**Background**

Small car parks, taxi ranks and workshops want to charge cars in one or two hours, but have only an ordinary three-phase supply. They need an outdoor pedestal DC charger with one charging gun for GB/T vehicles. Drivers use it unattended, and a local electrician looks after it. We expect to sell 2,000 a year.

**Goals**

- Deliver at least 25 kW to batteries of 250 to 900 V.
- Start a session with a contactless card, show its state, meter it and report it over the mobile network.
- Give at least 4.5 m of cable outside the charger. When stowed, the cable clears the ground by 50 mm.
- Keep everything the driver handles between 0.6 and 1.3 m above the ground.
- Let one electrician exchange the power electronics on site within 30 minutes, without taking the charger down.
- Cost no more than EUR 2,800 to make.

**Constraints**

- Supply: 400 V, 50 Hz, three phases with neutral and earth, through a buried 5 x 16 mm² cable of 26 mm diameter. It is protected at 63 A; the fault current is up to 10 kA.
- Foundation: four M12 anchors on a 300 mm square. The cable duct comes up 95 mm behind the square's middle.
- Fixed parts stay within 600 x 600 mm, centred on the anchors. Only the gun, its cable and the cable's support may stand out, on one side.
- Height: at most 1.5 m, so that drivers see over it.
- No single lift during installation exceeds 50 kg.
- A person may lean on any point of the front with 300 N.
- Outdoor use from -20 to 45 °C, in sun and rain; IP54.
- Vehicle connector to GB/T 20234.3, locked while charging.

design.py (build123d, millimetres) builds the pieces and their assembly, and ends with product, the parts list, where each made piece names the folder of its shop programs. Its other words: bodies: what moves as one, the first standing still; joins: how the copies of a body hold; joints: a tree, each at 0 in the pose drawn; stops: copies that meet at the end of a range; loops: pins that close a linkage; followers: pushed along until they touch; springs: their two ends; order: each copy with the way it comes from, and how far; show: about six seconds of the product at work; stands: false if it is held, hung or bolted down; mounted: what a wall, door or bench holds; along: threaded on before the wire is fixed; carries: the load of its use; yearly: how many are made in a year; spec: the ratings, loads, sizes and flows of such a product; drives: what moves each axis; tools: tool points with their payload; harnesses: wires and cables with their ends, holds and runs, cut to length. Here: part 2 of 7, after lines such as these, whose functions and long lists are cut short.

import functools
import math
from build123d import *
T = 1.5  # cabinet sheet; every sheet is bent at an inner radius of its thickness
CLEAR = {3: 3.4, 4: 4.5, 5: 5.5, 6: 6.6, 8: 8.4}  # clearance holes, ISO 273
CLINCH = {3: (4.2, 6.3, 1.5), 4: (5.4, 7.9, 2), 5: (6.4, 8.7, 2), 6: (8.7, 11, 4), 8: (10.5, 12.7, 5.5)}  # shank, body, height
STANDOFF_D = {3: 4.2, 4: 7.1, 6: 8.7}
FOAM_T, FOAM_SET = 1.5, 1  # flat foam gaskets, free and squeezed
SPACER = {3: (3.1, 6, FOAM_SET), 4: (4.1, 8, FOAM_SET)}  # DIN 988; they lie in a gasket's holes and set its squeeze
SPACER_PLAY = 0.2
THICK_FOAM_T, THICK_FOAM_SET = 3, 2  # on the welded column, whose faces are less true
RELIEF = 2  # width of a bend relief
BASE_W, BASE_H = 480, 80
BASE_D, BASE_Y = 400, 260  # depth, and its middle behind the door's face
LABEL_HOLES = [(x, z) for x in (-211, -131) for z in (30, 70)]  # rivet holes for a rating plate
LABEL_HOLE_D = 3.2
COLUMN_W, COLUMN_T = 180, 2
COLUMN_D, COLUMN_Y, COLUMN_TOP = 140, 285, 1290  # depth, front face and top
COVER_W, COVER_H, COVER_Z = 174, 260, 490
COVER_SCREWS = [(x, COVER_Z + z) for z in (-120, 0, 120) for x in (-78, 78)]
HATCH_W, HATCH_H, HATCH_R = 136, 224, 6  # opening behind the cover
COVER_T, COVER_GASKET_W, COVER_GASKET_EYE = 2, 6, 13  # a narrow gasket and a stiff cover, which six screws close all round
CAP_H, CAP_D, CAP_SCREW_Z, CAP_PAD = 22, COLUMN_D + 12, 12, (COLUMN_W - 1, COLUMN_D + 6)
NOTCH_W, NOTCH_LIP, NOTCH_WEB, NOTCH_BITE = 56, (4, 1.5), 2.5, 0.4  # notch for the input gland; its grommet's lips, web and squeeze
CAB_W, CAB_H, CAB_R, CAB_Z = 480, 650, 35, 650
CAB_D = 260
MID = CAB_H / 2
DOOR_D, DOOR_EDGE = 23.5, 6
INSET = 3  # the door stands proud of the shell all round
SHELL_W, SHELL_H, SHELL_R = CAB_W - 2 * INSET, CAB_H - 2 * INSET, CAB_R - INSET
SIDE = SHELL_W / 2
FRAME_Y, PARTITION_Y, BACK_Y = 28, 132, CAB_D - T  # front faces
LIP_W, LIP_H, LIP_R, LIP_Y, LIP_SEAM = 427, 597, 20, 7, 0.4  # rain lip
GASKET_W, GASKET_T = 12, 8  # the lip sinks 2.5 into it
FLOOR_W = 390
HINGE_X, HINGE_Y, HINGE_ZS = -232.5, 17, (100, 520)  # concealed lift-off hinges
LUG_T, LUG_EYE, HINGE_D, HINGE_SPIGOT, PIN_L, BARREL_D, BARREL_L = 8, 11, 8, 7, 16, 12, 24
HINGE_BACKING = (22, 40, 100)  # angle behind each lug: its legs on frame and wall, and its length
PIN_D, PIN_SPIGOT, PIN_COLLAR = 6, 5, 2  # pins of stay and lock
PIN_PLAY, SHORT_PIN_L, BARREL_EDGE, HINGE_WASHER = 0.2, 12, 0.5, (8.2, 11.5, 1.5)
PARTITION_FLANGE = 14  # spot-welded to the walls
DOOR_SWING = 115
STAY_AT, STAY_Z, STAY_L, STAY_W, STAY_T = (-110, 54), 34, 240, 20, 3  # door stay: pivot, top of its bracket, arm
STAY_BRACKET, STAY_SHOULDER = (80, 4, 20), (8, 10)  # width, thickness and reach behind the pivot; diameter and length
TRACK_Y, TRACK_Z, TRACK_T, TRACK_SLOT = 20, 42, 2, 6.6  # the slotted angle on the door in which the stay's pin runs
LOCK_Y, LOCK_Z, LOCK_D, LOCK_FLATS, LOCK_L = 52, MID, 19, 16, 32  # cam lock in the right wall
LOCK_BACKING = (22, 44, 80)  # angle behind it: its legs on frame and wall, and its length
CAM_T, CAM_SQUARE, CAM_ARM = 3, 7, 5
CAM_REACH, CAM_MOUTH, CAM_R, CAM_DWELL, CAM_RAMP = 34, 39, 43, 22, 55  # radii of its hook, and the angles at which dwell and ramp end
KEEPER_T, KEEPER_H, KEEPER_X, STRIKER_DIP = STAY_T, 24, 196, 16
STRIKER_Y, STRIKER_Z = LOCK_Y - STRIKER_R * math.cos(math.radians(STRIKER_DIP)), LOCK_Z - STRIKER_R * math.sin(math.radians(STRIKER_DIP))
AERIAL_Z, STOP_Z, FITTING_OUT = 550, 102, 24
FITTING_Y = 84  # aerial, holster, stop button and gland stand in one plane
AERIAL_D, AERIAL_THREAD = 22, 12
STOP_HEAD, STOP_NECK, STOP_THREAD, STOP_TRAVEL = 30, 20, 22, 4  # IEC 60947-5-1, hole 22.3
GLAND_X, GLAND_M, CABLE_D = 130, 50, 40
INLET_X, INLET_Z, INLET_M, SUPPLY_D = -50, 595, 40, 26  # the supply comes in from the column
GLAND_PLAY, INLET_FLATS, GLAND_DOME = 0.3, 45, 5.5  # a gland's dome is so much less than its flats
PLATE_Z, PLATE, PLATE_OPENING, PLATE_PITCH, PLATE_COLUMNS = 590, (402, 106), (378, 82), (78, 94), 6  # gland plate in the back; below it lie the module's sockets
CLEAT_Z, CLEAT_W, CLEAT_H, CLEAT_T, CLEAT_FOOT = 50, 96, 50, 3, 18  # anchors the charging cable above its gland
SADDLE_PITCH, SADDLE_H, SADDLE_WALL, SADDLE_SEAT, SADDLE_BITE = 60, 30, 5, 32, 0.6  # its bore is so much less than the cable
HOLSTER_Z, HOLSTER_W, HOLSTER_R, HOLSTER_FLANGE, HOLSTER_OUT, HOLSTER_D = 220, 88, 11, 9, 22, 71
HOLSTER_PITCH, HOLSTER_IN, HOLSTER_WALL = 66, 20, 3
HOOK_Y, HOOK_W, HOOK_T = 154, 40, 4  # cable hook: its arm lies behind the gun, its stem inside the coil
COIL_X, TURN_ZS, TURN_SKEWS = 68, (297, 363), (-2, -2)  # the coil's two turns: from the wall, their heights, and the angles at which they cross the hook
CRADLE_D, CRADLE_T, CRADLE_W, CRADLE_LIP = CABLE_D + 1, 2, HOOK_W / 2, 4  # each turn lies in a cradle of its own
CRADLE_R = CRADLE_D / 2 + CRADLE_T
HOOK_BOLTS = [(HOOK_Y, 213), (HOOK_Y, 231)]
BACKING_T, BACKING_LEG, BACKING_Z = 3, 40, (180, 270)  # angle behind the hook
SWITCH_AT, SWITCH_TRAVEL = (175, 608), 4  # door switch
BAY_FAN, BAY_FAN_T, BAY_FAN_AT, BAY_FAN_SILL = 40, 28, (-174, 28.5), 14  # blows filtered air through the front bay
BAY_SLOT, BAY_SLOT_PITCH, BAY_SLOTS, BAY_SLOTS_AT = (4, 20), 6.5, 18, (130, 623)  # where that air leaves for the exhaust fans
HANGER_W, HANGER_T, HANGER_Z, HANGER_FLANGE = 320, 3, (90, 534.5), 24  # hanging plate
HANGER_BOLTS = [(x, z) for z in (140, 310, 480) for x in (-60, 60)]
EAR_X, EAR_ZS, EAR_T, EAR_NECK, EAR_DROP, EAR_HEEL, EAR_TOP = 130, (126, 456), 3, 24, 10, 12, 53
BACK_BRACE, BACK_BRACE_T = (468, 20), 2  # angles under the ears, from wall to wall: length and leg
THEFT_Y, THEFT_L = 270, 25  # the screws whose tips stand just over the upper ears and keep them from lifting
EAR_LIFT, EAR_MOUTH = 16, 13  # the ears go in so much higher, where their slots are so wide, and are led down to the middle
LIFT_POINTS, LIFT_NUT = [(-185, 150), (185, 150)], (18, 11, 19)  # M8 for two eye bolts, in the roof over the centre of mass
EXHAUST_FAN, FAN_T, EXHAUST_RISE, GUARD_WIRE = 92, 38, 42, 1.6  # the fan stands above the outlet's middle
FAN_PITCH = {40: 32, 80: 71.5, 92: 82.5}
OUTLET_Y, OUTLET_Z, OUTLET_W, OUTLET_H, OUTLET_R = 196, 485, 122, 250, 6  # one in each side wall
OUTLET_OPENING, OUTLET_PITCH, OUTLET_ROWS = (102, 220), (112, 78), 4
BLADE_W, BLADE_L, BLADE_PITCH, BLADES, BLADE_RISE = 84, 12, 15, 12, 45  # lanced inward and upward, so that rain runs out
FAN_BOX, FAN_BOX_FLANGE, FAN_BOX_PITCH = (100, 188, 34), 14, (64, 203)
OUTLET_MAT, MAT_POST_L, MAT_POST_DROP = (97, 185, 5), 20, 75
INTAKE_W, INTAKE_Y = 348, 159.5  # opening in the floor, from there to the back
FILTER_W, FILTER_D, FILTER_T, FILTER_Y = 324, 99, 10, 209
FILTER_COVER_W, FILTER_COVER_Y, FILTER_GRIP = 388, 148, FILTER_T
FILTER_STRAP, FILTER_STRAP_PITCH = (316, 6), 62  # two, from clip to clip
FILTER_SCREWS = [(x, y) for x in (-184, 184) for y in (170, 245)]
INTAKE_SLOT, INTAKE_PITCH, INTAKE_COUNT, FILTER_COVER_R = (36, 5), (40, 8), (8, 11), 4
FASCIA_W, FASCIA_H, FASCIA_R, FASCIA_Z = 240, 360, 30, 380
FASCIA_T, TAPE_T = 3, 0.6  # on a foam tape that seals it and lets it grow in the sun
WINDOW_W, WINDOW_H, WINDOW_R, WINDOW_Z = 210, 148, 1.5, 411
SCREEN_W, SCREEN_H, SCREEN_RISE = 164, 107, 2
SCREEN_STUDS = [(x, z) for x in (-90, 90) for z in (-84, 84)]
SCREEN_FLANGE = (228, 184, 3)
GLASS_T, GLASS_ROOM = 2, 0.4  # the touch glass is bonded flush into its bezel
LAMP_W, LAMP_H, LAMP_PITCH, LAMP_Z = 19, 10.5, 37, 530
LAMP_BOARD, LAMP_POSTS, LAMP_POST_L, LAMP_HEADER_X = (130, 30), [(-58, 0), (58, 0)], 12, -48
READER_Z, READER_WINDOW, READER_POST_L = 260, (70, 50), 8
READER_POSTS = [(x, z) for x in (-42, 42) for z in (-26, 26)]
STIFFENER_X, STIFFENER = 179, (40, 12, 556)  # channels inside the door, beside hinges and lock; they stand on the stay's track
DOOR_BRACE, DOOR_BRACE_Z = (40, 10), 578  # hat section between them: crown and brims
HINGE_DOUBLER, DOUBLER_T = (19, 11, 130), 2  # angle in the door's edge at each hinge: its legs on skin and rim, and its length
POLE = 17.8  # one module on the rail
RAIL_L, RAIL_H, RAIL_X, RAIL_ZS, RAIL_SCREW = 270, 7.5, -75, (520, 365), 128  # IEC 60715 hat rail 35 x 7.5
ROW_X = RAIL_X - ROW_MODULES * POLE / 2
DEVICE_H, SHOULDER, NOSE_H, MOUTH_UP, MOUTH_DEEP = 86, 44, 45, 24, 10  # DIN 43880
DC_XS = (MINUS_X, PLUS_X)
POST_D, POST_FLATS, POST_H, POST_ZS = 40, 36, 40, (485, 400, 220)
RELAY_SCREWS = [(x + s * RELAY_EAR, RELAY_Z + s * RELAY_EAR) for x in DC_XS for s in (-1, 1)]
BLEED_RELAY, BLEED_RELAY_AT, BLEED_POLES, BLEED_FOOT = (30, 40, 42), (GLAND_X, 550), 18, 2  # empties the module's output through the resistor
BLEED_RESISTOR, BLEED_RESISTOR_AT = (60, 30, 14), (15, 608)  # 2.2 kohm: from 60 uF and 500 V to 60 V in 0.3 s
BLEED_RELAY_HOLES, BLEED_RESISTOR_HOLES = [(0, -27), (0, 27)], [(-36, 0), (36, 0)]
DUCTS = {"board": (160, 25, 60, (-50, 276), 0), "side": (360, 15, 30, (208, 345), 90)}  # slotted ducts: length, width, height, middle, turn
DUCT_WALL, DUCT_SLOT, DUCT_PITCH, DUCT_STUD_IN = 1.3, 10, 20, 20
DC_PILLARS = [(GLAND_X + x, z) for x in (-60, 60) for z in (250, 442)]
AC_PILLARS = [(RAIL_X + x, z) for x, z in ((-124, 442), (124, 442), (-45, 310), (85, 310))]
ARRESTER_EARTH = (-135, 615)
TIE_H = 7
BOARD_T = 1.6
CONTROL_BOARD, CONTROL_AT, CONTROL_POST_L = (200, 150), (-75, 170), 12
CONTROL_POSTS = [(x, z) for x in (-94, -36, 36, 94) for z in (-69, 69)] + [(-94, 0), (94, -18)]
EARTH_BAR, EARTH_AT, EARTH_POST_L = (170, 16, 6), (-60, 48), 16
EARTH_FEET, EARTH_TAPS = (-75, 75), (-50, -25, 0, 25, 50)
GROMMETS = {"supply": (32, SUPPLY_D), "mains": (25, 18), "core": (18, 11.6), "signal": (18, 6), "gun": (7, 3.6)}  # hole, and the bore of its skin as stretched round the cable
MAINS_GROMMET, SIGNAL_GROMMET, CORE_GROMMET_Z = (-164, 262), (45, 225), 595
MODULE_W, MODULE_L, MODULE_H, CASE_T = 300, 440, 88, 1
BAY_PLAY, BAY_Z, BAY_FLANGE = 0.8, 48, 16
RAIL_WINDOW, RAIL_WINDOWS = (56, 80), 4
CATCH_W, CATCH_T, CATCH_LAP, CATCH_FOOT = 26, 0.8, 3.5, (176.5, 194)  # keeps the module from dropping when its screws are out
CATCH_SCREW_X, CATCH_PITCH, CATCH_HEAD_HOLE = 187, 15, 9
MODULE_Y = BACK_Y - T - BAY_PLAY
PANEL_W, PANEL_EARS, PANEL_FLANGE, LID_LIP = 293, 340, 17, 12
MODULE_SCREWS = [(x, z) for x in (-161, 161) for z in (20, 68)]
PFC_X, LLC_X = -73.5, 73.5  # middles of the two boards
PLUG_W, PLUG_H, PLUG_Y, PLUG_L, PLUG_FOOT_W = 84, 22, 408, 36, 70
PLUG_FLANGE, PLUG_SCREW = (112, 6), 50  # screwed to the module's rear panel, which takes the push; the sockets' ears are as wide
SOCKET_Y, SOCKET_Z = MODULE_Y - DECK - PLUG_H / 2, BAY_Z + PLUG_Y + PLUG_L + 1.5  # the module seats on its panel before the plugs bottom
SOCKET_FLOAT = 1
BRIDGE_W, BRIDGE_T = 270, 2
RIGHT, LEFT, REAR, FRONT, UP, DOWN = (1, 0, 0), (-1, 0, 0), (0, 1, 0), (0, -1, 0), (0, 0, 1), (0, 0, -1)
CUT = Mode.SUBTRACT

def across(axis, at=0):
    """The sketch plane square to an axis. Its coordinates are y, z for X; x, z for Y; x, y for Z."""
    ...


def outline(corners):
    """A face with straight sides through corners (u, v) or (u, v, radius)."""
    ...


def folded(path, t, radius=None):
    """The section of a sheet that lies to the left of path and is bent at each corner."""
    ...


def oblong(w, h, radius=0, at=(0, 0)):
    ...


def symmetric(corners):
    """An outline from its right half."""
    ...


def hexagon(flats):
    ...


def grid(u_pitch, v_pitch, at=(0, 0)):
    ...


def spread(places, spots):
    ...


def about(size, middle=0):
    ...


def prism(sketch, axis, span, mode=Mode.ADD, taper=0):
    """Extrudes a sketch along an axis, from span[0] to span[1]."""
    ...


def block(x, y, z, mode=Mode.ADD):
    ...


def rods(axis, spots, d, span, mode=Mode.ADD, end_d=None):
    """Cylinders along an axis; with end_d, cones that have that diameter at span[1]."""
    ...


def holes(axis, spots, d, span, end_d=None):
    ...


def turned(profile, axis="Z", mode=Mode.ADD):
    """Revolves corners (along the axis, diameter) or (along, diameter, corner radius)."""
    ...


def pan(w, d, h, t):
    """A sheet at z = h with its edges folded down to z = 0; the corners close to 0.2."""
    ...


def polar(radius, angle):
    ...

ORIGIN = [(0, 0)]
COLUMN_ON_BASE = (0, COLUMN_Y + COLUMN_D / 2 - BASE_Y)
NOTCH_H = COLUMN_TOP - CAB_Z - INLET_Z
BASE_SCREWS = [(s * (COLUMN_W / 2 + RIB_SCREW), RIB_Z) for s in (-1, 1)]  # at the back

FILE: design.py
def make_cap_gasket():
    with BuildPart() as gasket:
        prism(oblong(*CAP_PAD, 2), "Z", (0, THICK_FOAM_T))
    return gasket.part


def notch_form(by):
    """The notch, wider all round by so much; the origin is the gland's axis."""
    return symmetric([(NOTCH_W / 2 + by, -NOTCH_W / 2 - by, NOTCH_W / 2 + by), (NOTCH_W / 2 + by, NOTCH_H)])


def make_notch_grommet():
    """Shuts the notch round the input gland: its lips take the column's wall between them, its bore grips the gland's dome, and the cap's gasket lies on its top"""
    lap, lip = NOTCH_LIP
    bore, span = INLET_FLATS - GLAND_DOME - 2 * NOTCH_BITE, (-lip, COLUMN_T + lip)
    with BuildPart() as grommet:
        prism(notch_form(lap), "Y", (span[0], 0))
        prism(notch_form(NOTCH_BITE), "Y", (0, COLUMN_T))
        prism(notch_form(lap), "Y", (COLUMN_T, span[1]))
        for pocket in ((span[0], 0), (NOTCH_WEB, span[1])):
            prism(notch_form(NOTCH_BITE - NOTCH_WEB), "Y", pocket, CUT)
        rods("Y", ORIGIN, bore + 2 * NOTCH_WEB, (0, span[1]))
        holes("Y", ORIGIN, bore, span)
    return grommet.part


def make_column_cover():
    with BuildPart() as cover:
        with BuildSketch(across("Y")):
            RectangleRounded(COVER_W, COVER_H, 3)
            with Locations([(x, z - COVER_Z) for x, z in COVER_SCREWS]):
                Circle(CLEAR[3] / 2, mode=CUT)
        extrude(amount=COVER_T)
    return cover.part


def make_cover_gasket():
    w, h = HATCH_W + 1, HATCH_H + 1
    with BuildPart() as gasket:
        with BuildSketch(across("Y")):
            Rectangle(w + 2 * COVER_GASKET_W, h + 2 * COVER_GASKET_W)
            with Locations([(x, z - COVER_Z) for x, z in COVER_SCREWS]):
                RectangleRounded(COVER_GASKET_EYE, COVER_GASKET_EYE, 4)
                Circle((SPACER[3][1] + SPACER_PLAY) / 2, mode=CUT)
            RectangleRounded(w, h, HATCH_R, mode=CUT)
        extrude(amount=-THICK_FOAM_T)
    return gasket.part


def make_base_cover():
    with BuildPart() as cover:
        pan(BASE_W, BASE_D, BASE_H, T)
        prism(oblong(COLUMN_W + 1.5, COLUMN_D + 1.5, 1, COLUMN_ON_BASE), "Z", (BASE_H - T, BASE_H), CUT)
        holes("Y", LABEL_HOLES, LABEL_HOLE_D, (-BASE_D / 2, 0))
        holes("Y", BASE_SCREWS, CLEAR[5], (0, BASE_D / 2))
    return cover.part


def make_hanging_plate():
    low, high = HANGER_Z
    with BuildPart() as plate:
        prism(folded([(0, low), (0, high), (-HANGER_FLANGE, high)], HANGER_T), "X", about(HANGER_W))
        with BuildSketch(across("Y")):
            with Locations(HANGER_BOLTS):
                Circle(CLEAR[6] / 2)
            with Locations([(s * EAR_X, z) for s in (-1, 1) for z in EAR_ZS]):
                add(symmetric([(EAR_T / 2 + 1, 0), (EAR_MOUTH / 2, EAR_LIFT - EAR_DROP - 1), (EAR_MOUTH / 2, EAR_NECK + EAR_LIFT + 2, 2)]))
        extrude(amount=HANGER_T, mode=CUT)
        holes("Z", [(s * EAR_X, THEFT_Y - COLUMN_Y) for s in (-1, 1)], CLINCH[6][0], (high - HANGER_T, high))
    return plate.part


def make_hanging_ear():
    """Its hook goes through a slot in the hanging plate and drops behind it"""
    shoulder = COLUMN_Y - HANGER_T - CAB_D
    behind, tip = shoulder + HANGER_T + 0.9, shoulder + 15
    with BuildPart() as ear:
        prism(folded([(-26, 0), (EAR_T / 2, 0), (EAR_T / 2, shoulder)], EAR_T), "Z", (-EAR_HEEL, EAR_TOP))
        prism(outline([(shoulder, 0), (behind, 0), (behind, 3 - EAR_DROP), (behind + 2, -EAR_DROP), (tip, -EAR_DROP, 3), (tip, EAR_NECK, 5), (shoulder, EAR_NECK)]), "X", about(EAR_T))
    return ear.part


# ---------------------------------------------------------------- shell
OUTLET_SCREWS = [(y, OUTLET_Z + (k - (OUTLET_ROWS - 1) / 2) * OUTLET_PITCH[1]) for y in about(OUTLET_PITCH[0], OUTLET_Y) for k in range(OUTLET_ROWS)]
PLATE_SCREWS = [((k - (PLATE_COLUMNS - 1) / 2) * PLATE_PITCH[0], z) for z in about(PLATE_PITCH[1], PLATE_Z) for k in range(PLATE_COLUMNS)]
EXHAUST_SCREWS = grid(FAN_PITCH[EXHAUST_FAN], FAN_PITCH[EXHAUST_FAN], (0, EXHAUST_RISE))
MAT_POSTS = EXHAUST_SCREWS + [(s * FAN_PITCH[EXHAUST_FAN] / 2, -MAT_POST_DROP) for s in (-1, 1)]
HOLSTER_SCREWS = grid(HOLSTER_PITCH, HOLSTER_PITCH, (FITTING_Y, HOLSTER_Z))
BAY_X, BAY_Y = MODULE_W / 2 + BAY_PLAY, MODULE_Y - MODULE_H - BAY_PLAY
BAFFLE_NUTS = [(x, MODULE_Y - z) for x, z in MODULE_SCREWS]
CATCH_SCREWS = [(CATCH_SCREW_X, y) for y in about(CATCH_PITCH, MODULE_Y - MODULE_H / 2)]
SOCKET_SCREWS = [(x + s * PLUG_SCREW, SOCKET_Y) for x in (PFC_X, LLC_X) for s in (-1, 1)]
RAIL_SCREWS = [(RAIL_X + s * RAIL_SCREW, z) for z in RAIL_ZS for s in (-1, 1)]
POSTS = [(x, z) for z in POST_ZS for x in DC_XS]
CONTROL_SCREWS = [(CONTROL_AT[0] + x, CONTROL_AT[1] + z) for x, z in CONTROL_POSTS]
EARTH_SCREWS = [(EARTH_AT[0] + x, EARTH_AT[1]) for x in EARTH_FEET]
BAY_FAN_SCREWS = [(x, BAY_FAN_AT[1] + FAN_PITCH[BAY_FAN] / 2) for x in about(FAN_PITCH[BAY_FAN], BAY_FAN_AT[0])]
CORE_GROMMETS = [(x, CORE_GROMMET_Z) for x in DC_XS]
CLEAT_Y, SADDLE_SCREWS = FITTING_Y + CABLE_D / 2 + SADDLE_WALL, [(x, CLEAT_Z) for x in about(SADDLE_PITCH, GLAND_X)]
BLEED_STUDS = spread([BLEED_RELAY_AT], BLEED_RELAY_HOLES) + spread([BLEED_RESISTOR_AT], BLEED_RESISTOR_HOLES)
DUCT_STUDS = [spot for length, _, _, middle, turn in DUCTS.values() for spot in spread([middle], [polar(r, turn) for r in about(length - 2 * DUCT_STUD_IN)])]


def lock_hole(at):
    with BuildSketch(mode=Mode.PRIVATE) as hole, Locations(at):
        Circle((LOCK_D + GLAND_PLAY) / 2)
        Rectangle(LOCK_D + 1, LOCK_FLATS + GLAND_PLAY, mode=Mode.INTERSECT)
    return hole.sketch


def make_shell_wrap():
    """Roof and both side walls."""
    low, high, right = INSET, CAB_H - INSET, (SIDE - T, SIDE)
    with BuildPart() as wrap:
        prism(folded([(FLOOR_W / 2, low), (SIDE, low), (SIDE, high), (-SIDE, high), (-SIDE, low), (-FLOOR_W / 2, low)], T, SHELL_R - T), "Y", (FRAME_Y + T, BACK_Y))
        with BuildSketch(across("X")):  # both fan openings
            with Locations((OUTLET_Y, OUTLET_Z)):
                RectangleRounded(*OUTLET_OPENING, 3)
            with Locations(OUTLET_SCREWS):
                Circle(CLINCH[3][0] / 2)
        extrude(amount=SIDE, both=True, mode=CUT)
        prism(lock_hole((LOCK_Y, LOCK_Z)), "X", right, CUT)
        holes("X", [(FITTING_Y, AERIAL_Z)], AERIAL_THREAD + GLAND_PLAY, right)
        holes("X", [(FITTING_Y, STOP_Z)], STOP_THREAD + GLAND_PLAY, right)  # IEC 60947-5-1
        holes("X", [(FITTING_Y, HOLSTER_Z)], HOLSTER_D + 0.6, right)
        holes("X", HOLSTER_SCREWS, CLINCH[5][0], right)
        holes("X", HOOK_BOLTS, CLEAR[6], right)
        holes("Z", LIFT_POINTS, LIFT_NUT[1] + 0.2, (high - T, high))
    return wrap.part


def make_shell_floor():
    with BuildPart() as floor:
        with BuildSketch():
            with Locations((0, BACK_Y)):
                Rectangle(FLOOR_W, BACK_Y - FRAME_Y - T, align=(Align.CENTER, Align.MAX))
                RectangleRounded(INTAKE_W, 2 * (BACK_Y - INTAKE_Y), 4, mode=CUT)
            with Locations((GLAND_X, FITTING_Y)):
                Circle((GLAND_M + GLAND_PLAY) / 2, mode=CUT)  # gland hole M50
            with Locations(FILTER_SCREWS):
                Circle(CLINCH[4][0] / 2, mode=CUT)
            with Locations(CATCH_SCREWS):
                Circle(CLEAR[4] / 2, mode=CUT)
        extrude(amount=T)
    return floor.part


def make_shell_back():
    with BuildPart() as back:
        with BuildSketch(across("Y")):
            with Locations((0, MID)):
                RectangleRounded(SHELL_W, SHELL_H, SHELL_R)
            with Locations((0, PLATE_Z)):
                RectangleRounded(*PLATE_OPENING, 3, mode=CUT)
            with Locations(PLATE_SCREWS):
                Circle(CLINCH[3][0] / 2, mode=CUT)
        extrude(amount=-T)
    return back.part


def make_gland_plate():
    with BuildPart() as plate:
        with BuildSketch(across("Y")):
            with Locations((0, PLATE_Z)):
                RectangleRounded(*PLATE, OUTLET_R)
            with Locations((INLET_X, INLET_Z)):
                Circle((INLET_M + GLAND_PLAY) / 2, mode=CUT)  # gland hole M40
            with Locations(PLATE_SCREWS):
                Circle(CLEAR[3] / 2, mode=CUT)
        extrude(amount=-T)
    return plate.part


def make_plate_gasket():
    with BuildPart() as gasket:
        with BuildSketch(across("Y")):
            with Locations((0, PLATE_Z)):
                RectangleRounded(*PLATE, OUTLET_R)
                RectangleRounded(*PLATE_OPENING, 3, mode=CUT)
            with Locations(PLATE_SCREWS):
                Circle((SPACER[3][1] + SPACER_PLAY) / 2, mode=CUT)
        extrude(amount=FOAM_T)
    return gasket.part


def make_back_brace():
    """Leads the ears' pull and push across the back into both walls"""
    length, leg = BACK_BRACE
    with BuildPart() as brace:
        prism(folded([(leg, 0), (0, 0), (0, -leg)], BACK_BRACE_T), "X", about(length))
        fillet(brace.edges().filter_by(Axis.Z).group_by(Axis.Y)[-1], 6)
    return brace.part


def make_front_frame():
    with BuildPart() as frame:
        with BuildSketch(across("Y")):
            with Locations((0, MID)):
                RectangleRounded(SHELL_W, SHELL_H, SHELL_R)
                RectangleRounded(LIP_W - 2 * T, LIP_H - 2 * T, LIP_R - T, mode=CUT)
            with Locations(SWITCH_AT):
                RectangleRounded(28, 36, 4)
                Circle(6.15, mode=CUT)
        extrude(amount=-T)
    return frame.part


def make_rain_lip():
    x, z = LIP_W / 2, LIP_H / 2
    with BuildPart() as lip:
        prism(folded([(LIP_SEAM / 2, -z), (x, -z), (x, z), (-x, z), (-x, -z), (-LIP_SEAM / 2, -z)], T, LIP_R - T), "Y", (0, FRAME_Y - LIP_Y))
    return lip.part


def make_partition():
    """The mounting pan of the front bay. Seam sealer closes its rim after coating"""
    w, h = SHELL_W - 2 * T - 0.2, SHELL_H - 2 * T - 0.2
    tip, corner = T - PARTITION_FLANGE, SHELL_R + 6
    drilled = [(RAIL_SCREWS, CLINCH[4][0]), (RELAY_SCREWS, CLINCH[5][0]), (POSTS, 8), (DC_PILLARS + AC_PILLARS + BLEED_STUDS + DUCT_STUDS, 4), ([ARRESTER_EARTH], 6),
               (CONTROL_SCREWS, STANDOFF_D[3]), (EARTH_SCREWS, STANDOFF_D[6]), ([(INLET_X, INLET_Z)], GROMMETS["supply"][0]),
               ([MAINS_GROMMET], GROMMETS["mains"][0]), ([*CORE_GROMMETS, SIGNAL_GROMMET], GROMMETS["core"][0]), (BAY_FAN_SCREWS, CLINCH[3][0])]
    with BuildSketch(mode=Mode.PRIVATE) as port:  # for the fan; its flat keeps clear of the bend
        with Locations(BAY_FAN_AT):
            Circle(BAY_FAN / 2 - 2.5)
        Rectangle(w, 2 * BAY_FAN_SILL, mode=CUT)
    with BuildPart() as partition:
        with BuildSketch(across("Y")):
            with Locations((0, MID)):
                RectangleRounded(w, h, SHELL_R - T)
                with GridLocations(w, 0, 2, 1):
                    Rectangle(4 * T + RELIEF, h - 2 * (corner - RELIEF), mode=CUT)
                with GridLocations(0, h, 1, 2):
                    Rectangle(w - 2 * (corner - RELIEF), 4 * T + RELIEF, mode=CUT)
            for spots, d in drilled:
                with Locations(spots):
                    Circle(d / 2, mode=CUT)
            with Locations(BAY_SLOTS_AT), GridLocations(BAY_SLOT_PITCH, 0, BAY_SLOTS, 1):
                SlotOverall(*BAY_SLOT[::-1], rotation=90, mode=CUT)
            add(port.sketch, mode=CUT)
        extrude(amount=-T)
        for s in (-1, 1):
            prism(folded([(s * w / 2, tip), (s * w / 2, T), (s * (w / 2 - 4 * T), T)][::s], T), "Z", about(h - 2 * corner, MID))
            prism(folded([(T, MID + s * (h / 2 - 4 * T)), (T, MID + s * h / 2), (tip, MID + s * h / 2)][::s], T), "X", about(w - 2 * corner))
        prism(oblong(8, HOLSTER_W, 2, (tip, HOLSTER_Z)), "X", (w / 2 - T, w / 2), CUT)  # clears the holster's nuts
    return partition.part


def make_hook_backing():
    """Leads the hook's load into wall and partition; the origin is the corner between them"""
    with BuildPart() as backing:
        prism(folded([(-BACKING_LEG, 0), (0, 0), (0, BACKING_LEG)], BACKING_T), "Z", BACKING_Z)
        holes("X", [(y - PARTITION_Y - T, z) for y, z in HOOK_BOLTS], CLINCH[6][0], (-BACKING_T, 0))
    return backing.part


def make_hinge_backing():
    """Leads a hinge's load from the frame into the wall; the origin is the corner between them"""
    on_frame, on_side, length = HINGE_BACKING
    with BuildPart() as backing:
        prism(folded([(0, on_side), (0, 0), (on_frame, 0)], BACKING_T), "Z", about(length))
    return backing.part


def make_lock_backing():
    """Takes the tilt of the lock's barrel, which the gasket pulls at; the origin is the corner of frame and wall"""
    on_frame, on_side, length = LOCK_BACKING
    with BuildPart() as backing:
        prism(folded([(-on_frame, 0), (0, 0), (0, on_side)], BACKING_T), "Z", about(length))
        prism(lock_hole((LOCK_Y - FRAME_Y - T, 0)), "X", (-BACKING_T, 0), CUT)
    return backing.part


def make_cable_cleat():
    """A bridge on the partition; the origin is the middle of the face that the saddle lies on"""
    x, foot = CLEAT_W / 2, PARTITION_Y - CLEAT_Y - CLEAT_T
    with BuildPart() as cleat:
        prism(folded([(-x - CLEAT_FOOT, foot), (-x, foot), (-x, 0), (x, 0), (x, foot), (x + CLEAT_FOOT, foot)], CLEAT_T), "Z", about(CLEAT_H))
        holes("Y", [(u, 0) for u in about(SADDLE_PITCH)], CLINCH[6][0], (0, CLEAT_T))
    return cleat.part


def make_cable_saddle():
    """Bed and cap, which spigots round the screws keep in line."""
    axis, tip, screws = CABLE_D / 2 + SADDLE_WALL, SADDLE_PITCH / 2 + 9, [(u, 0) for u in about(SADDLE_PITCH)]
    with BuildPart() as saddle:
        prism(symmetric([(tip, 0), (tip, SADDLE_SEAT, 2)]), "Y", about(SADDLE_H))
        rods("Y", [(0, axis)], 2 * axis - 1, about(SADDLE_H))
        block(about(2 * tip), about(SADDLE_H), about(2, axis), CUT)
        rods("Z", screws, 11, about(2, axis))
        holes("Y", [(0, axis)], CABLE_D - SADDLE_BITE, about(SADDLE_H))
        holes("Z", screws, CLEAR[6], (0, SADDLE_SEAT))
    return saddle.part


def make_bay_baffle():
    """Carries the module, and keeps its warm air from the intake"""
    w, front = SHELL_W - 2 * T - 0.2, PARTITION_Y + T
    with BuildPart() as baffle:
        prism(folded([(front, PARTITION_FLANGE), (front, 0), (BACK_Y, 0)], T), "X", about(w))
        with BuildSketch():
            with Locations((0, BACK_Y)):
                RectangleRounded(2 * BAY_X, 2 * (BACK_Y - BAY_Y + T), 1)
            with Locations(BAFFLE_NUTS):
                Circle(CLINCH[5][0] / 2)
            with Locations((0, OUTLET_Y)), GridLocations(w - 24, 0, 2, 1):  # drains
                Circle(5 / 2)
        extrude(amount=T, mode=CUT)
    return baffle.part


def make_bay_rail():
    half, length = MODULE_H / 2 + BAY_PLAY + T, MODULE_L - T
    with BuildPart() as rail:
        prism(folded([(BAY_FLANGE, half), (-T, half), (-T, -half), (BAY_FLANGE, -half)], T), "Z", (0, length))
        with BuildSketch(across("X")), Locations((0, length / 2)), GridLocations(0, length / RAIL_WINDOWS, 1, RAIL_WINDOWS):
            RectangleRounded(*RAIL_WINDOW, 12)
        extrude(amount=-T, mode=CUT)
    return rail.part


def make_module_catch():
    """A leaf on the floor. The module's ear pushes it aside on the way up, and then stands on it until the screws are in; a thumb frees it"""
    root, heel = CATCH_FOOT
    with BuildPart() as catch:
        prism(folded([(PANEL_EARS / 2 - CATCH_LAP, BAY_Z - INSET - 2 * T - 0.2), (root, 0), (heel, 0)], CATCH_T, 4 * CATCH_T), "Y", about(CATCH_W))
        holes("Z", [(CATCH_SCREW_X, y) for y in about(CATCH_PITCH)], CLEAR[4], (0, CATCH_T))
    return catch.part


def make_socket_bridge():
    back = BACK_Y - SOCKET_Y
    with BuildPart() as bridge:
        prism(folded([(-back, 14), (-back, 0), (back, 0), (back, 26)], BRIDGE_T), "X", about(BRIDGE_W))
        with BuildSketch():
            with Locations((PFC_X, 0), (LLC_X, 0)):
                RectangleRounded(PLUG_W + 2 * SOCKET_FLOAT, PLUG_H + 2 * SOCKET_FLOAT, 1)
            with Locations([(x, 0) for x, _ in SOCKET_SCREWS]):
                Circle(CLINCH[4][0] / 2)
        extrude(amount=BRIDGE_T, mode=CUT)
    return bridge.part


def make_outlet_cover():
    with BuildPart(mode=Mode.PRIVATE) as blade:
        with Locations(Pos(0, -BLADE_L / 2, T / 2) * Rot(-BLADE_RISE, 0, 0)):
            Box(BLADE_W, BLADE_L, T, align=(Align.CENTER, Align.MIN, Align.CENTER))
    with BuildPart() as cover:
        with BuildSketch():
            RectangleRounded(OUTLET_W, OUTLET_H, OUTLET_R)
            with GridLocations(0, BLADE_PITCH, 1, BLADES):
                Rectangle(BLADE_W, BLADE_L, mode=CUT)
            with GridLocations(*OUTLET_PITCH, 2, OUTLET_ROWS):
                Circle(CLEAR[3] / 2, mode=CUT)
            with GridLocations(*FAN_BOX_PITCH, 2, 2):
                Circle(4 / 2, mode=CUT)
        extrude(amount=T)
        with GridLocations(0, BLADE_PITCH, 1, BLADES):
            add(blade.part)
    return cover.part


def make_outlet_gasket():
    with BuildPart() as gasket:
        with BuildSketch():
            RectangleRounded(OUTLET_W, OUTLET_H, OUTLET_R)
            RectangleRounded(*OUTLET_OPENING, 3, mode=CUT)
            with GridLocations(*OUTLET_PITCH, 2, OUTLET_ROWS):
                Circle((SPACER[3][1] + SPACER_PLAY) / 2, mode=CUT)
        extrude(amount=-FOAM_T)
    return gasket.part


def make_fan_box():
    """Spreads the fan's air over mat and louvres. Its flanges lie on z = 0"""
    (w, h, deep), t = FAN_BOX, CASE_T
    brim = h / 2 + FAN_BOX_FLANGE
    with BuildPart() as box:
        prism(folded([(brim, t), (h / 2, t), (h / 2, deep), (-h / 2, deep), (-h / 2, t), (-brim, t)], t), "X", about(w - 4 * t))
        prism(folded([(w / 2, 0), (w / 2, deep), (-w / 2, deep), (-w / 2, 0)], t), "Y", about(h - 4 * t))
        for s in (-1, 1):
            block((s * w / 2, s * (w / 2 - t)), about(h), (0, deep - 3 * t))
        with BuildSketch(across("Z", deep)):
            with Locations((0, EXHAUST_RISE)):
                Circle(EXHAUST_FAN / 2 - 3)
            with Locations(MAT_POSTS):
                Circle(STANDOFF_D[4] / 2)
        extrude(amount=-t, mode=CUT)
        holes("Z", grid(*FAN_BOX_PITCH), CLEAR[5], (0, t))
    return box.part


def make_outlet_mat():
    with BuildPart() as mat:
        with BuildSketch():
            RectangleRounded(*OUTLET_MAT[:2], 3)
        extrude(amount=-OUTLET_MAT[2])
    return mat.part


def make_filter_cover():
    with BuildPart() as cover:
        with BuildSketch():
            with Locations((0, CAB_D)):
                RectangleRounded(FILTER_COVER_W, CAB_D - FILTER_COVER_Y, FILTER_COVER_R, align=(Align.CENTER, Align.MAX))
            with Locations((0, FILTER_Y)), GridLocations(*INTAKE_PITCH, *INTAKE_COUNT):
                SlotOverall(*INTAKE_SLOT, mode=CUT)
            with Locations(FILTER_SCREWS):
                Circle(CLEAR[4] / 2, mode=CUT)
            with Locations(CATCH_SCREWS):
                Circle(CATCH_HEAD_HOLE / 2, mode=CUT)
        extrude(amount=-T)
    return cover.part


def make_filter_clip():
    """The mat's end is tucked under it"""
    with BuildPart() as clip:
        prism(folded([(-20, FILTER_GRIP), (0, FILTER_GRIP), (0, 0), (11, 0)], CASE_T), "Y", about(70))
    return clip.part


def make_filter_strap():
    """Keeps the draught from lifting the mat off the slots"""
    with BuildPart() as strap:
        prism(oblong(*FILTER_STRAP, 1), "Z", (-T, 0))
    return strap.part


def make_filter_mat():
    with BuildPart() as mat:
        with BuildSketch():
            RectangleRounded(FILTER_W, FILTER_D, 3)
        extrude(amount=FILTER_T)
    return mat.part


def make_cable_hook():
    """Foot, arm, a stem for the lower cradle and a shelf for the upper. The origin lies on the wall, at the cabinet's underside"""
    arm, stem, shelf = HOLSTER_Z - 27, COIL_X + CRADLE_R + HOOK_T, TURN_ZS[1] - CRADLE_R
    with BuildPart() as hook:
        prism(folded([(0, HOLSTER_Z + 20), (0, arm), (stem, arm), (stem, shelf), (COIL_X - HOOK_T, shelf)], HOOK_T), "Y", about(HOOK_W))
        block((COIL_X - CRADLE_R, stem), (-HOOK_W, 0), (TURN_ZS[0] + 2 * CRADLE_LIP, shelf), CUT)  # the lower turn is lifted out here
        holes("X", [(0, z) for _, z in HOOK_BOLTS], CLEAR[6], (0, HOOK_T))
    return hook.part


def make_hook_cradle():
    """A U whose lips end just over the cable's middle; the origin lies on its axis"""
    with BuildPart() as cradle:
        prism(folded([(-CRADLE_R, CRADLE_LIP), (-CRADLE_R, -CRADLE_R), (CRADLE_R, -CRADLE_R), (CRADLE_R, CRADLE_LIP)], CRADLE_T, CRADLE_D / 2), "Y", about(CRADLE_W))
    return cradle.part


def make_hinge_lug():
    """Welded into the corner of frame and lip; the origin is the pin"""
    lip, frame = -LIP_W / 2 - HINGE_X, FRAME_Y - HINGE_Y
    with BuildPart() as lug:
        with BuildSketch():
            add(outline([(0, -LUG_EYE / 2), (lip, -LUG_EYE / 2), (lip, frame), (12, frame), (12, 1, 1), (0, 1)]))
            Circle(LUG_EYE / 2)
            Circle(HINGE_SPIGOT / 2, mode=CUT)
        extrude(amount=-LUG_T)
    return lug.part


def pin_profile(d, hole, plate, length):
    """Spigot, collar and journal as (along the axis, diameter)."""
    top, seat, journal, collar = PIN_COLLAR + length, hole - PIN_PLAY, d - PIN_PLAY, d + 3
    return [(-plate, seat - 0.8), (0.4 - plate, seat), (0, seat), (0, collar), (PIN_COLLAR, collar), (PIN_COLLAR, journal), (top - 1.5, journal), (top, journal - 1.6)]


HINGE_PIN, SHORT_PIN = pin_profile(HINGE_D, HINGE_SPIGOT, LUG_T, PIN_L), pin_profile(PIN_D, PIN_SPIGOT, STAY_T, SHORT_PIN_L)


def collar_pin(profile):
    """Its spigot is plug-welded into a plate whose face is z = 0."""
    with BuildPart(mode=Mode.PRIVATE) as pin:
        turned([(profile[0][0], 0), *profile, (profile[-1][0], 0)])
    return pin.part


def make_hinge_pin():
    return collar_pin(HINGE_PIN)


def make_short_pin():  # on the stay and on the lock's keeper
    return collar_pin(SHORT_PIN)


def make_hinge_barrel():
    with BuildPart() as barrel:
        turned([(0, HINGE_D), (0, BARREL_D), (BARREL_L, BARREL_D), (BARREL_L, HINGE_D)])
        chamfer(barrel.edges().filter_by(GeomType.CIRCLE), BARREL_EDGE)
    return barrel.part


def stay_reach(angle):
    """Where along the door, as x when it is shut, the stay's pin stands at this opening."""
    pivot = (Vector(*STAY_AT) - Vector(HINGE_X, HINGE_Y)).rotate(Axis.Z, angle)
    return HINGE_X + pivot.X + math.sqrt(STAY_L ** 2 - (pivot.Y + HINGE_Y - TRACK_Y) ** 2)


def make_stay_bracket():
    """A channel that stands on the floor against the front frame; the origin is the pivot, on its top"""
    (w, t, rear), front, floor = STAY_BRACKET, FRAME_Y + T - STAY_AT[1], INSET + T - STAY_Z
    with BuildPart() as bracket:
        prism(folded([(rear, floor), (rear, 0), (front, 0), (front, floor)], t), "X", about(w))
        holes("Z", ORIGIN, 6, (-t, 0))  # M6
    return bracket.part

def make_stay_arm():
    with BuildPart() as arm:
        with BuildSketch():
            with Locations((STAY_L / 2, 0)):
                SlotCenterToCenter(STAY_L, STAY_W)
            Circle((STAY_SHOULDER[0] + 0.3) / 2, mode=CUT)
            with Locations((STAY_L, 0)):
                Circle(PIN_SPIGOT / 2, mode=CUT)
        extrude(amount=STAY_T)
    return arm.part


def make_stay_track():
    """The slot's end toward the hinges stops the door. The friction at the arm's pivot holds it at any opening"""
    first, last = stay_reach(DOOR_SWING) - (PIN_D - PIN_PLAY) / 2, stay_reach(0) + PIN_D
    inner, outer = about(STIFFENER[0] + 1, STIFFENER_X)
    edge = TRACK_Y + 12
    with BuildPart() as track:
        prism(folded([(T, 18), (T, 0), (edge, 0)], TRACK_T), "X", about(2 * (inner - RELIEF)))
        prism(symmetric([(inner, T + 3 * TRACK_T), (inner, T), (outer, T), (outer, TRACK_Y - 4, 4), (inner, edge, 4)]), "Z", (0, TRACK_T))
        with BuildSketch():
            with Locations(((first + last) / 2, TRACK_Y)):
                SlotOverall(last - first, TRACK_SLOT)
        extrude(amount=TRACK_T, mode=CUT)
    return track.part


# ---------------------------------------------------------------- door
LAMP_XS = (-LAMP_PITCH, 0, LAMP_PITCH)
SCREEN_SPOTS = [(x, WINDOW_Z + z) for x, z in SCREEN_STUDS]
LAMP_SPOTS = [(x, LAMP_Z + z) for x, z in LAMP_POSTS]
READER_SPOTS = [(x, READER_Z + z) for x, z in READER_POSTS]


def door_form(wall, depth=DOOR_D):
    """The solid that lies so far inside the door's outer skin."""
    with BuildPart(mode=Mode.PRIVATE) as form:
        with BuildSketch(across("Y", wall)), Locations((0, MID)):
            RectangleRounded(CAB_W - 2 * wall, CAB_H - 2 * wall, CAB_R - wall)
        extrude(amount=wall - depth)
        fillet(form.edges().group_by(Axis.Y)[0], DOOR_EDGE - wall)
    return form.part


def door_openings():
    with BuildSketch(mode=Mode.PRIVATE) as openings:
        with Locations((0, WINDOW_Z)):
            RectangleRounded(WINDOW_W + 1, WINDOW_H + 1, WINDOW_R)
        with Locations((0, READER_Z)):
            RectangleRounded(*READER_WINDOW, 4)
        with Locations([(x, LAMP_Z) for x in LAMP_XS]):
            RectangleRounded(LAMP_W - 4, LAMP_H - 3.5, WINDOW_R)
        for spots, d in ((SCREEN_SPOTS, 4), (LAMP_SPOTS + READER_SPOTS, STANDOFF_D[3])):
            with Locations(spots):
                Circle(d / 2)
    return openings.sketch


def make_door():
    """A shallow drawn pan. The fascia hides the heads of its studs."""
    with BuildPart() as door:
        add(door_form(0))
        add(door_form(T), mode=CUT)
        prism(door_openings(), "Y", (0, T), CUT)
    return door.part


def make_door_stiffener():
    (left, right), (_, deep, length) = about(STIFFENER[0]), STIFFENER
    with BuildPart() as stiffener:
        prism(folded([(left, deep), (left, 0), (right, 0), (right, deep)], T), "Z", (0, length))
    return stiffener.part


def make_door_brace():
    """With the skin it makes a closed tube, which keeps the door from twisting"""
    (low, high), brim, (w, deep, _) = about(DOOR_BRACE[0]), DOOR_BRACE[1], STIFFENER
    with BuildPart() as brace:
        prism(folded([(T, low - brim), (T, low), (deep, low), (deep, high), (T, high), (T, high + brim)], T), "X", about(2 * STIFFENER_X - w - 0.2))
        holes("Y", [(x, 0) for x in about(STIFFENER_X)], 6, (0, deep))  # vents
    return brace.part


def make_hinge_doubler():
    """Spreads a hinge's load along the door's edge; the origin is the corner of skin and rim"""
    on_skin, on_rim, length = HINGE_DOUBLER
    with BuildPart() as doubler:
        prism(folded([(0, on_rim), (0, 0), (on_skin, 0)], DOUBLER_T, DOOR_EDGE - T - DOUBLER_T), "Z", about(length))
    return doubler.part


def make_door_gasket():
    with BuildPart() as gasket:
        with BuildSketch(across("Y")):
            RectangleRounded(LIP_W - T + GASKET_W, LIP_H - T + GASKET_W, LIP_R + (GASKET_W - T) / 2)
            RectangleRounded(LIP_W - T - GASKET_W, LIP_H - T - GASKET_W, LIP_R - (GASKET_W + T) / 2, mode=CUT)
        extrude(amount=-GASKET_T)
    return gasket.part


def make_lock_keeper():
    """An angle in the door's stiffener; the origin is the foot of its striker pin"""
    skin = 2 * T - STRIKER_Y
    with BuildPart() as keeper:
        prism(folded([(-30, skin), (0, skin), (0, skin + 30)], KEEPER_T), "Z", about(KEEPER_H))
        fillet(keeper.edges().filter_by(Axis.X).group_by(Axis.Y)[-1], 6)
        holes("X", ORIGIN, PIN_SPIGOT, (-KEEPER_T, 0))
    return keeper.part


def make_lock_cam():
    """Its hook comes down in front of the striker, draws the door onto its gasket and keeps it from being lifted off"""
    heel, throat = (-math.sqrt(CAM_R ** 2 - CAM_ARM ** 2), CAM_ARM), (-math.sqrt(CAM_REACH ** 2 - CAM_ARM ** 2), -CAM_ARM)
    with BuildPart() as cam:
        with BuildSketch() as blank:
            with BuildLine():
                Polyline(heel, (0, CAM_ARM), (0, -CAM_ARM), throat)
                dwell = RadiusArc(throat, polar(-CAM_REACH, CAM_DWELL), -CAM_REACH)
                ramp = TangentArc(dwell @ 1, polar(-CAM_MOUTH, CAM_RAMP), tangent=dwell % 1)
                back = RadiusArc(heel, polar(-CAM_R, CAM_RAMP), -CAM_R)
                Line(ramp @ 1, back @ 1)
            make_face()
            Circle(8)
            fillet([v for v in blank.vertices() if v.X < -CAM_REACH / 2 and (Vector(v) - dwell @ 1).length > 0.1], 1.5)
            Rectangle(CAM_SQUARE + 0.2, CAM_SQUARE + 0.2, mode=CUT)
        extrude(amount=CAM_T, dir=DOWN)
    return cam.part


def fascia_sheet(t, edge, lamp):
    with BuildPart(mode=Mode.PRIVATE) as sheet:
        with BuildSketch():
            RectangleRounded(FASCIA_W - 2 * edge, FASCIA_H - 2 * edge, FASCIA_R - edge)
            with Locations((0, WINDOW_Z - FASCIA_Z)):
                RectangleRounded(WINDOW_W + 2 * edge, WINDOW_H + 2 * edge, WINDOW_R + edge, mode=CUT)
            with Locations([(x, LAMP_Z - FASCIA_Z) for x in LAMP_XS]):
                RectangleRounded(*lamp, WINDOW_R, mode=CUT)
        extrude(amount=t)
    return sheet.part


def make_fascia():
    return fascia_sheet(FASCIA_T, 0, (LAMP_W + 0.3, LAMP_H + 0.3))


def make_fascia_tape():
    return fascia_sheet(TAPE_T, 1, (LAMP_W - 4, LAMP_H - 3.5))


def make_lamp_lens():
    with BuildPart() as lens:
        with BuildSketch():
            RectangleRounded(LAMP_W, LAMP_H, WINDOW_R)
        extrude(amount=FASCIA_T)
    return lens.part


def make_screen_seal():
    with BuildPart() as seal:
        with BuildSketch():
            RectangleRounded(*SCREEN_FLANGE[:2], 4)
            RectangleRounded(WINDOW_W + 1, WINDOW_H + 1, WINDOW_R, mode=CUT)
            with Locations(SCREEN_STUDS):
                Circle((SPACER[4][1] + SPACER_PLAY) / 2, mode=CUT)
        extrude(amount=-FOAM_T)
    return seal.part


def pane(room, mode=Mode.ADD):
    block(about(SCREEN_W + 2 * room), about(SCREEN_H + 2 * room, SCREEN_RISE), (FASCIA_T - GLASS_T, FASCIA_T), mode)


def make_screen_housing():
    """The origin lies in the door's face."""
    seat = -T - FOAM_SET
    with BuildPart() as housing:
        prism(oblong(WINDOW_W - 0.6, WINDOW_H - 0.6, WINDOW_R), "Z", (seat, FASCIA_T))
        prism(oblong(*SCREEN_FLANGE[:2], 4), "Z", (seat - SCREEN_FLANGE[2], seat))
        prism(oblong(190, 126, 6), "Z", (-30, seat))
        holes("Z", SCREEN_STUDS, CLEAR[4], (-10, 0))
        pane(GLASS_ROOM, CUT)
        block(about(17, -60), (-63, -57), about(11.5, -20), CUT)  # socket for supply and RS485
    return housing.part


def make_screen_glass():
    with BuildPart() as glass:
        pane(0)
    return glass.part


def bare_board(size, t, drilled, at=(0, 0)):
    with BuildPart(mode=Mode.PRIVATE) as board:
        with BuildSketch():
            with Locations(at):
                RectangleRounded(*size, 3)
            for spots, d in drilled:
                with Locations(spots):
                    Circle(d / 2, mode=CUT)
        extrude(amount=t)
    return board.part


def make_lamp_board():
    return bare_board(LAMP_BOARD, BOARD_T, [(LAMP_POSTS, 3.2)])


def make_control_board():
    return bare_board(CONTROL_BOARD, BOARD_T, [(CONTROL_POSTS, 3.2)])


def make_card_reader():
    with BuildPart() as reader:
        prism(oblong(94, 62, 3), "Z", (-BOARD_T, 0))
        block(about(44), about(30), (-8, 0))
        holes("Z", READER_POSTS, 3.2, (-BOARD_T, 0))
    return reader.part


def make_tie_mount():
    with BuildPart() as mount:
        prism(oblong(20, 20, 2), "Z", (0, TIE_H / 2))
        block(about(9), about(9), (0, TIE_H))
        block(about(9), about(5), (TIE_H / 2, TIE_H - 1.5), CUT)
    return mount.part


# ---------------------------------------------------------------- fittings in the walls: z = 0 is the wall's outer face
def make_gland(thread, cable, flats, high):
    with BuildPart() as gland:
        prism(hexagon(flats), "Z", (0, 6))
        rods("Z", ORIGIN, flats - 1.5, (6, 7.5))
        prism(hexagon(flats - 1), "Z", (7.5, 0.7 * high))
        turned([(0, 0), (0, 1.08 * flats), (0.6 * high, 1.08 * flats), (0.7 * high, flats - 5), (0.7 * high, 0)], mode=Mode.INTERSECT)
        turned([(-10, 0), (-10, thread), (0, thread), (0, flats - GLAND_DOME), (high, flats - GLAND_DOME, 4), (high, 0)])
        holes("Z", ORIGIN, cable, (-10, high))
        holes("Z", ORIGIN, cable + 3, (-10, high - 16))
    return gland.part


def make_output_gland():
    return make_gland(GLAND_M, CABLE_D, 55, 42)


def make_input_gland():
    return make_gland(INLET_M, SUPPLY_D, INLET_FLATS, 30)


def make_aerial():
    with BuildPart() as aerial:
        turned([(-12, 0), (-12, AERIAL_THREAD), (0, AERIAL_THREAD), (0, AERIAL_D + 2), (4, AERIAL_D + 2), (5, AERIAL_D - 3), (12, AERIAL_D - 3), (12, AERIAL_D),
                (FITTING_OUT, AERIAL_D, 9.5), (FITTING_OUT, 0)])
    return aerial.part


def make_stop_body():
    with BuildPart() as body:
        turned([(-34, 0), (-34, 19), (-14, 19), (-14, STOP_THREAD), (0, STOP_THREAD), (0, 25), (4, 25), (6, STOP_NECK), (12, STOP_NECK), (12, 14), (-2, 14), (-2, 0)])
    return body.part


def make_stop_head():
    with BuildPart() as head:
        turned([(STOP_TRAVEL - 2, 0), (STOP_TRAVEL - 2, 13.9), (16, 13.9), (16, STOP_HEAD, 1), (FITTING_OUT - 1, STOP_HEAD, 2.5), (FITTING_OUT, 12), (FITTING_OUT, 0)])
    return head.part


def make_lock_barrel():
    with BuildPart() as barrel:
        rods("Z", ORIGIN, LOCK_D, (-LOCK_L, 0))
        block(about(LOCK_D + 1), about(LOCK_FLATS), (-LOCK_L, 0), Mode.INTERSECT)
        turned([(0, 0), (0, 23), (1.5, 23), (2.5, 21), (2.5, 0)])
        holes("Z", ORIGIN, 13.1, (-LOCK_L, 2.5))
    return barrel.part


def make_lock_plug():
    root = -LOCK_L - 0.2
    with BuildPart() as plug:
        rods("Z", ORIGIN, 13, (root, 2.5))
        block(about(CAM_SQUARE), about(CAM_SQUARE), (root - CAM_T + 0.2, root))
        block(about(2.3), about(7.8), (-14, 2.5), CUT)
        holes("Z", ORIGIN, 4, (root - CAM_T, root + 9))
    return plug.part


def make_door_switch():
    with BuildPart() as switch:
        block(about(18), about(16), (-T - 24, -T))
        rods("Z", ORIGIN, 12, (-T, 12))
        holes("Z", ORIGIN, 7.1, (-6, 12))
    return switch.part


def make_door_switch_plunger():
    with BuildPart() as plunger:
        turned([(-4, 0), (-4, 7), (FRAME_Y - T, 7, 2), (FRAME_Y - T, 0)])
    return plunger.part


def make_grommet(kind):
    """The cable pierces its skin, which then seals round it."""
    hole, bore = GROMMETS[kind]
    with BuildPart() as grommet:
        turned([(-T - 2.5, hole - 4), (-T - 2.5, hole + 6, 1.5), (-T, hole + 6), (-T, hole), (0, hole), (0, hole + 6), (2.5, hole + 6, 1.5), (2.5, hole - 4),
                (0, hole - 4), (-0.4, bore), (0.4 - T, bore), (-T, hole - 4)])
    return grommet.part


def make_fan_guard(size, screw):
    pitch = FAN_PITCH[size]
    with BuildPart() as guard:
        with BuildSketch():
            for radius in range(size // 2 - 3, 9, -7):
                Circle(radius)
                Circle(radius - GUARD_WIRE, mode=CUT)
            with PolarLocations(0, 2, 45, 180):
                Rectangle(math.sqrt(2) * pitch, GUARD_WIRE)
            with GridLocations(pitch, pitch, 2, 2):
                Circle(CLEAR[screw] / 2 + GUARD_WIRE)
                Circle(CLEAR[screw] / 2, mode=CUT)
        extrude(amount=GUARD_WIRE)
    return guard.part


def make_fan_frame(size, deep=FAN_T, screw=4):
    """The outlet, with the struts, lies on z = 0; air flows toward -z."""
    with BuildPart() as frame:
        with BuildSketch():
            RectangleRounded(size, size, 4.5)
            Circle(size / 2 - 1.5, mode=CUT)
            with Locations(grid(FAN_PITCH[size], FAN_PITCH[size])):
                Circle((screw + 0.3) / 2, mode=CUT)
        extrude(amount=deep)
        with BuildSketch():
            Circle(0.23 * size)
            Rectangle(size - 1, 3.5)
            Rectangle(3.5, size - 1)
        extrude(amount=4)
        rods("Z", ORIGIN, 10, (0, deep - 12))
    return frame.part


def make_fan_rotor(size, deep=FAN_T):
    blade = Solid.extrude_linear_with_rotation(Pos(0, 0, 8) * oblong(0.3 * size - 3, 2.4, at=(0.35 * size - 1.5, 0)), (0, 0, 0), (0, 0, deep - 12), 50)
    with BuildPart() as rotor:
        turned([(4.5, 10.1), (4.5, 0.46 * size), (deep - 1.5, 0.46 * size, 2), (deep - 1.5, 0), (deep - 11.9, 0), (deep - 11.9, 10.1)])
        with PolarLocations(0, 5, 10):
            add(blade)
    return rotor.part


# ---------------------------------------------------------------- switchgear, drawn lying on the partition: z = 0 is its face
def pole_x(module):
    """The middle of a module of the row on a rail, counted from 0 at the left."""
    return ROW_X + (module + 0.5) * POLE


def make_din_rail():
    with BuildPart() as rail:
        prism(folded([(-17.5, RAIL_H - 1), (-13.5, RAIL_H - 1), (-13.5, 0), (13.5, 0), (13.5, RAIL_H - 1), (17.5, RAIL_H - 1)], 1, 0.3), "X", about(RAIL_L))
        holes("Z", [(-RAIL_SCREW, 0), (RAIL_SCREW, 0)], CLEAR[4], (0, 1))
    return rail.part


def din_foot(width):
    """IEC 60715: the floor lies on the rail's lips, two hooks reach behind them."""
    block(about(width), about(32), (0, RAIL_H), CUT)
    block(about(width), about(35.2), (RAIL_H - 1.2, RAIL_H), CUT)


def breaker_front(poles, face):
    """A toggle for each pole, tied by a bar, and the flags of the contacts."""
    with Locations([(x, 0, face) for x in poles]):
        Box(10, 20, 5, mode=CUT)
        with Locations((0, 4, 0)):
            Box(8, 5, 14, rotation=(-30, 0, 0))
        with Locations((0, -16, 0)):
            Box(6, 3, 1.5, mode=CUT)
    rods("X", [(7.5, face + 6)], 6, (poles[0] - 6, poles[-1] + 6))


def leakage_front(poles, face):
    breaker_front(poles, face)
    rods("Z", [(poles[-1], 17)], 7, (face, face + 2))  # test button


def cartridge_front(poles, face):
    """A cartridge with a flag for each pole."""
    with Locations([(x + POLE / 2, 0, face) for x in poles[:-1]]):
        Box(0.8, NOSE_H, 24, mode=CUT)
    with Locations([(x, 10, face) for x in poles]):
        Box(10, 5, 1.5, mode=CUT)


def contactor_front(poles, face):
    block(about(8), about(5), (face - 1.5, face), CUT)  # position flag


def meter_front(poles, face):
    block((poles[0], poles[-1]), (-6, 17), (face - 1, face), CUT)  # display
    rods("Z", [(x, -14) for x in poles], 7, (face, face + 1.2))


def supply_front(poles, face):
    with Locations((0, 0, face)), GridLocations(POLE / 4, 0, 4 * len(poles) - 7, 1):  # vents
        Box(1.8, 30, 3, mode=CUT)
    holes("Z", [(poles[-1] + 2, y) for y in (-8, 8)], 4, (face - 2, face))  # lamp and trimmer
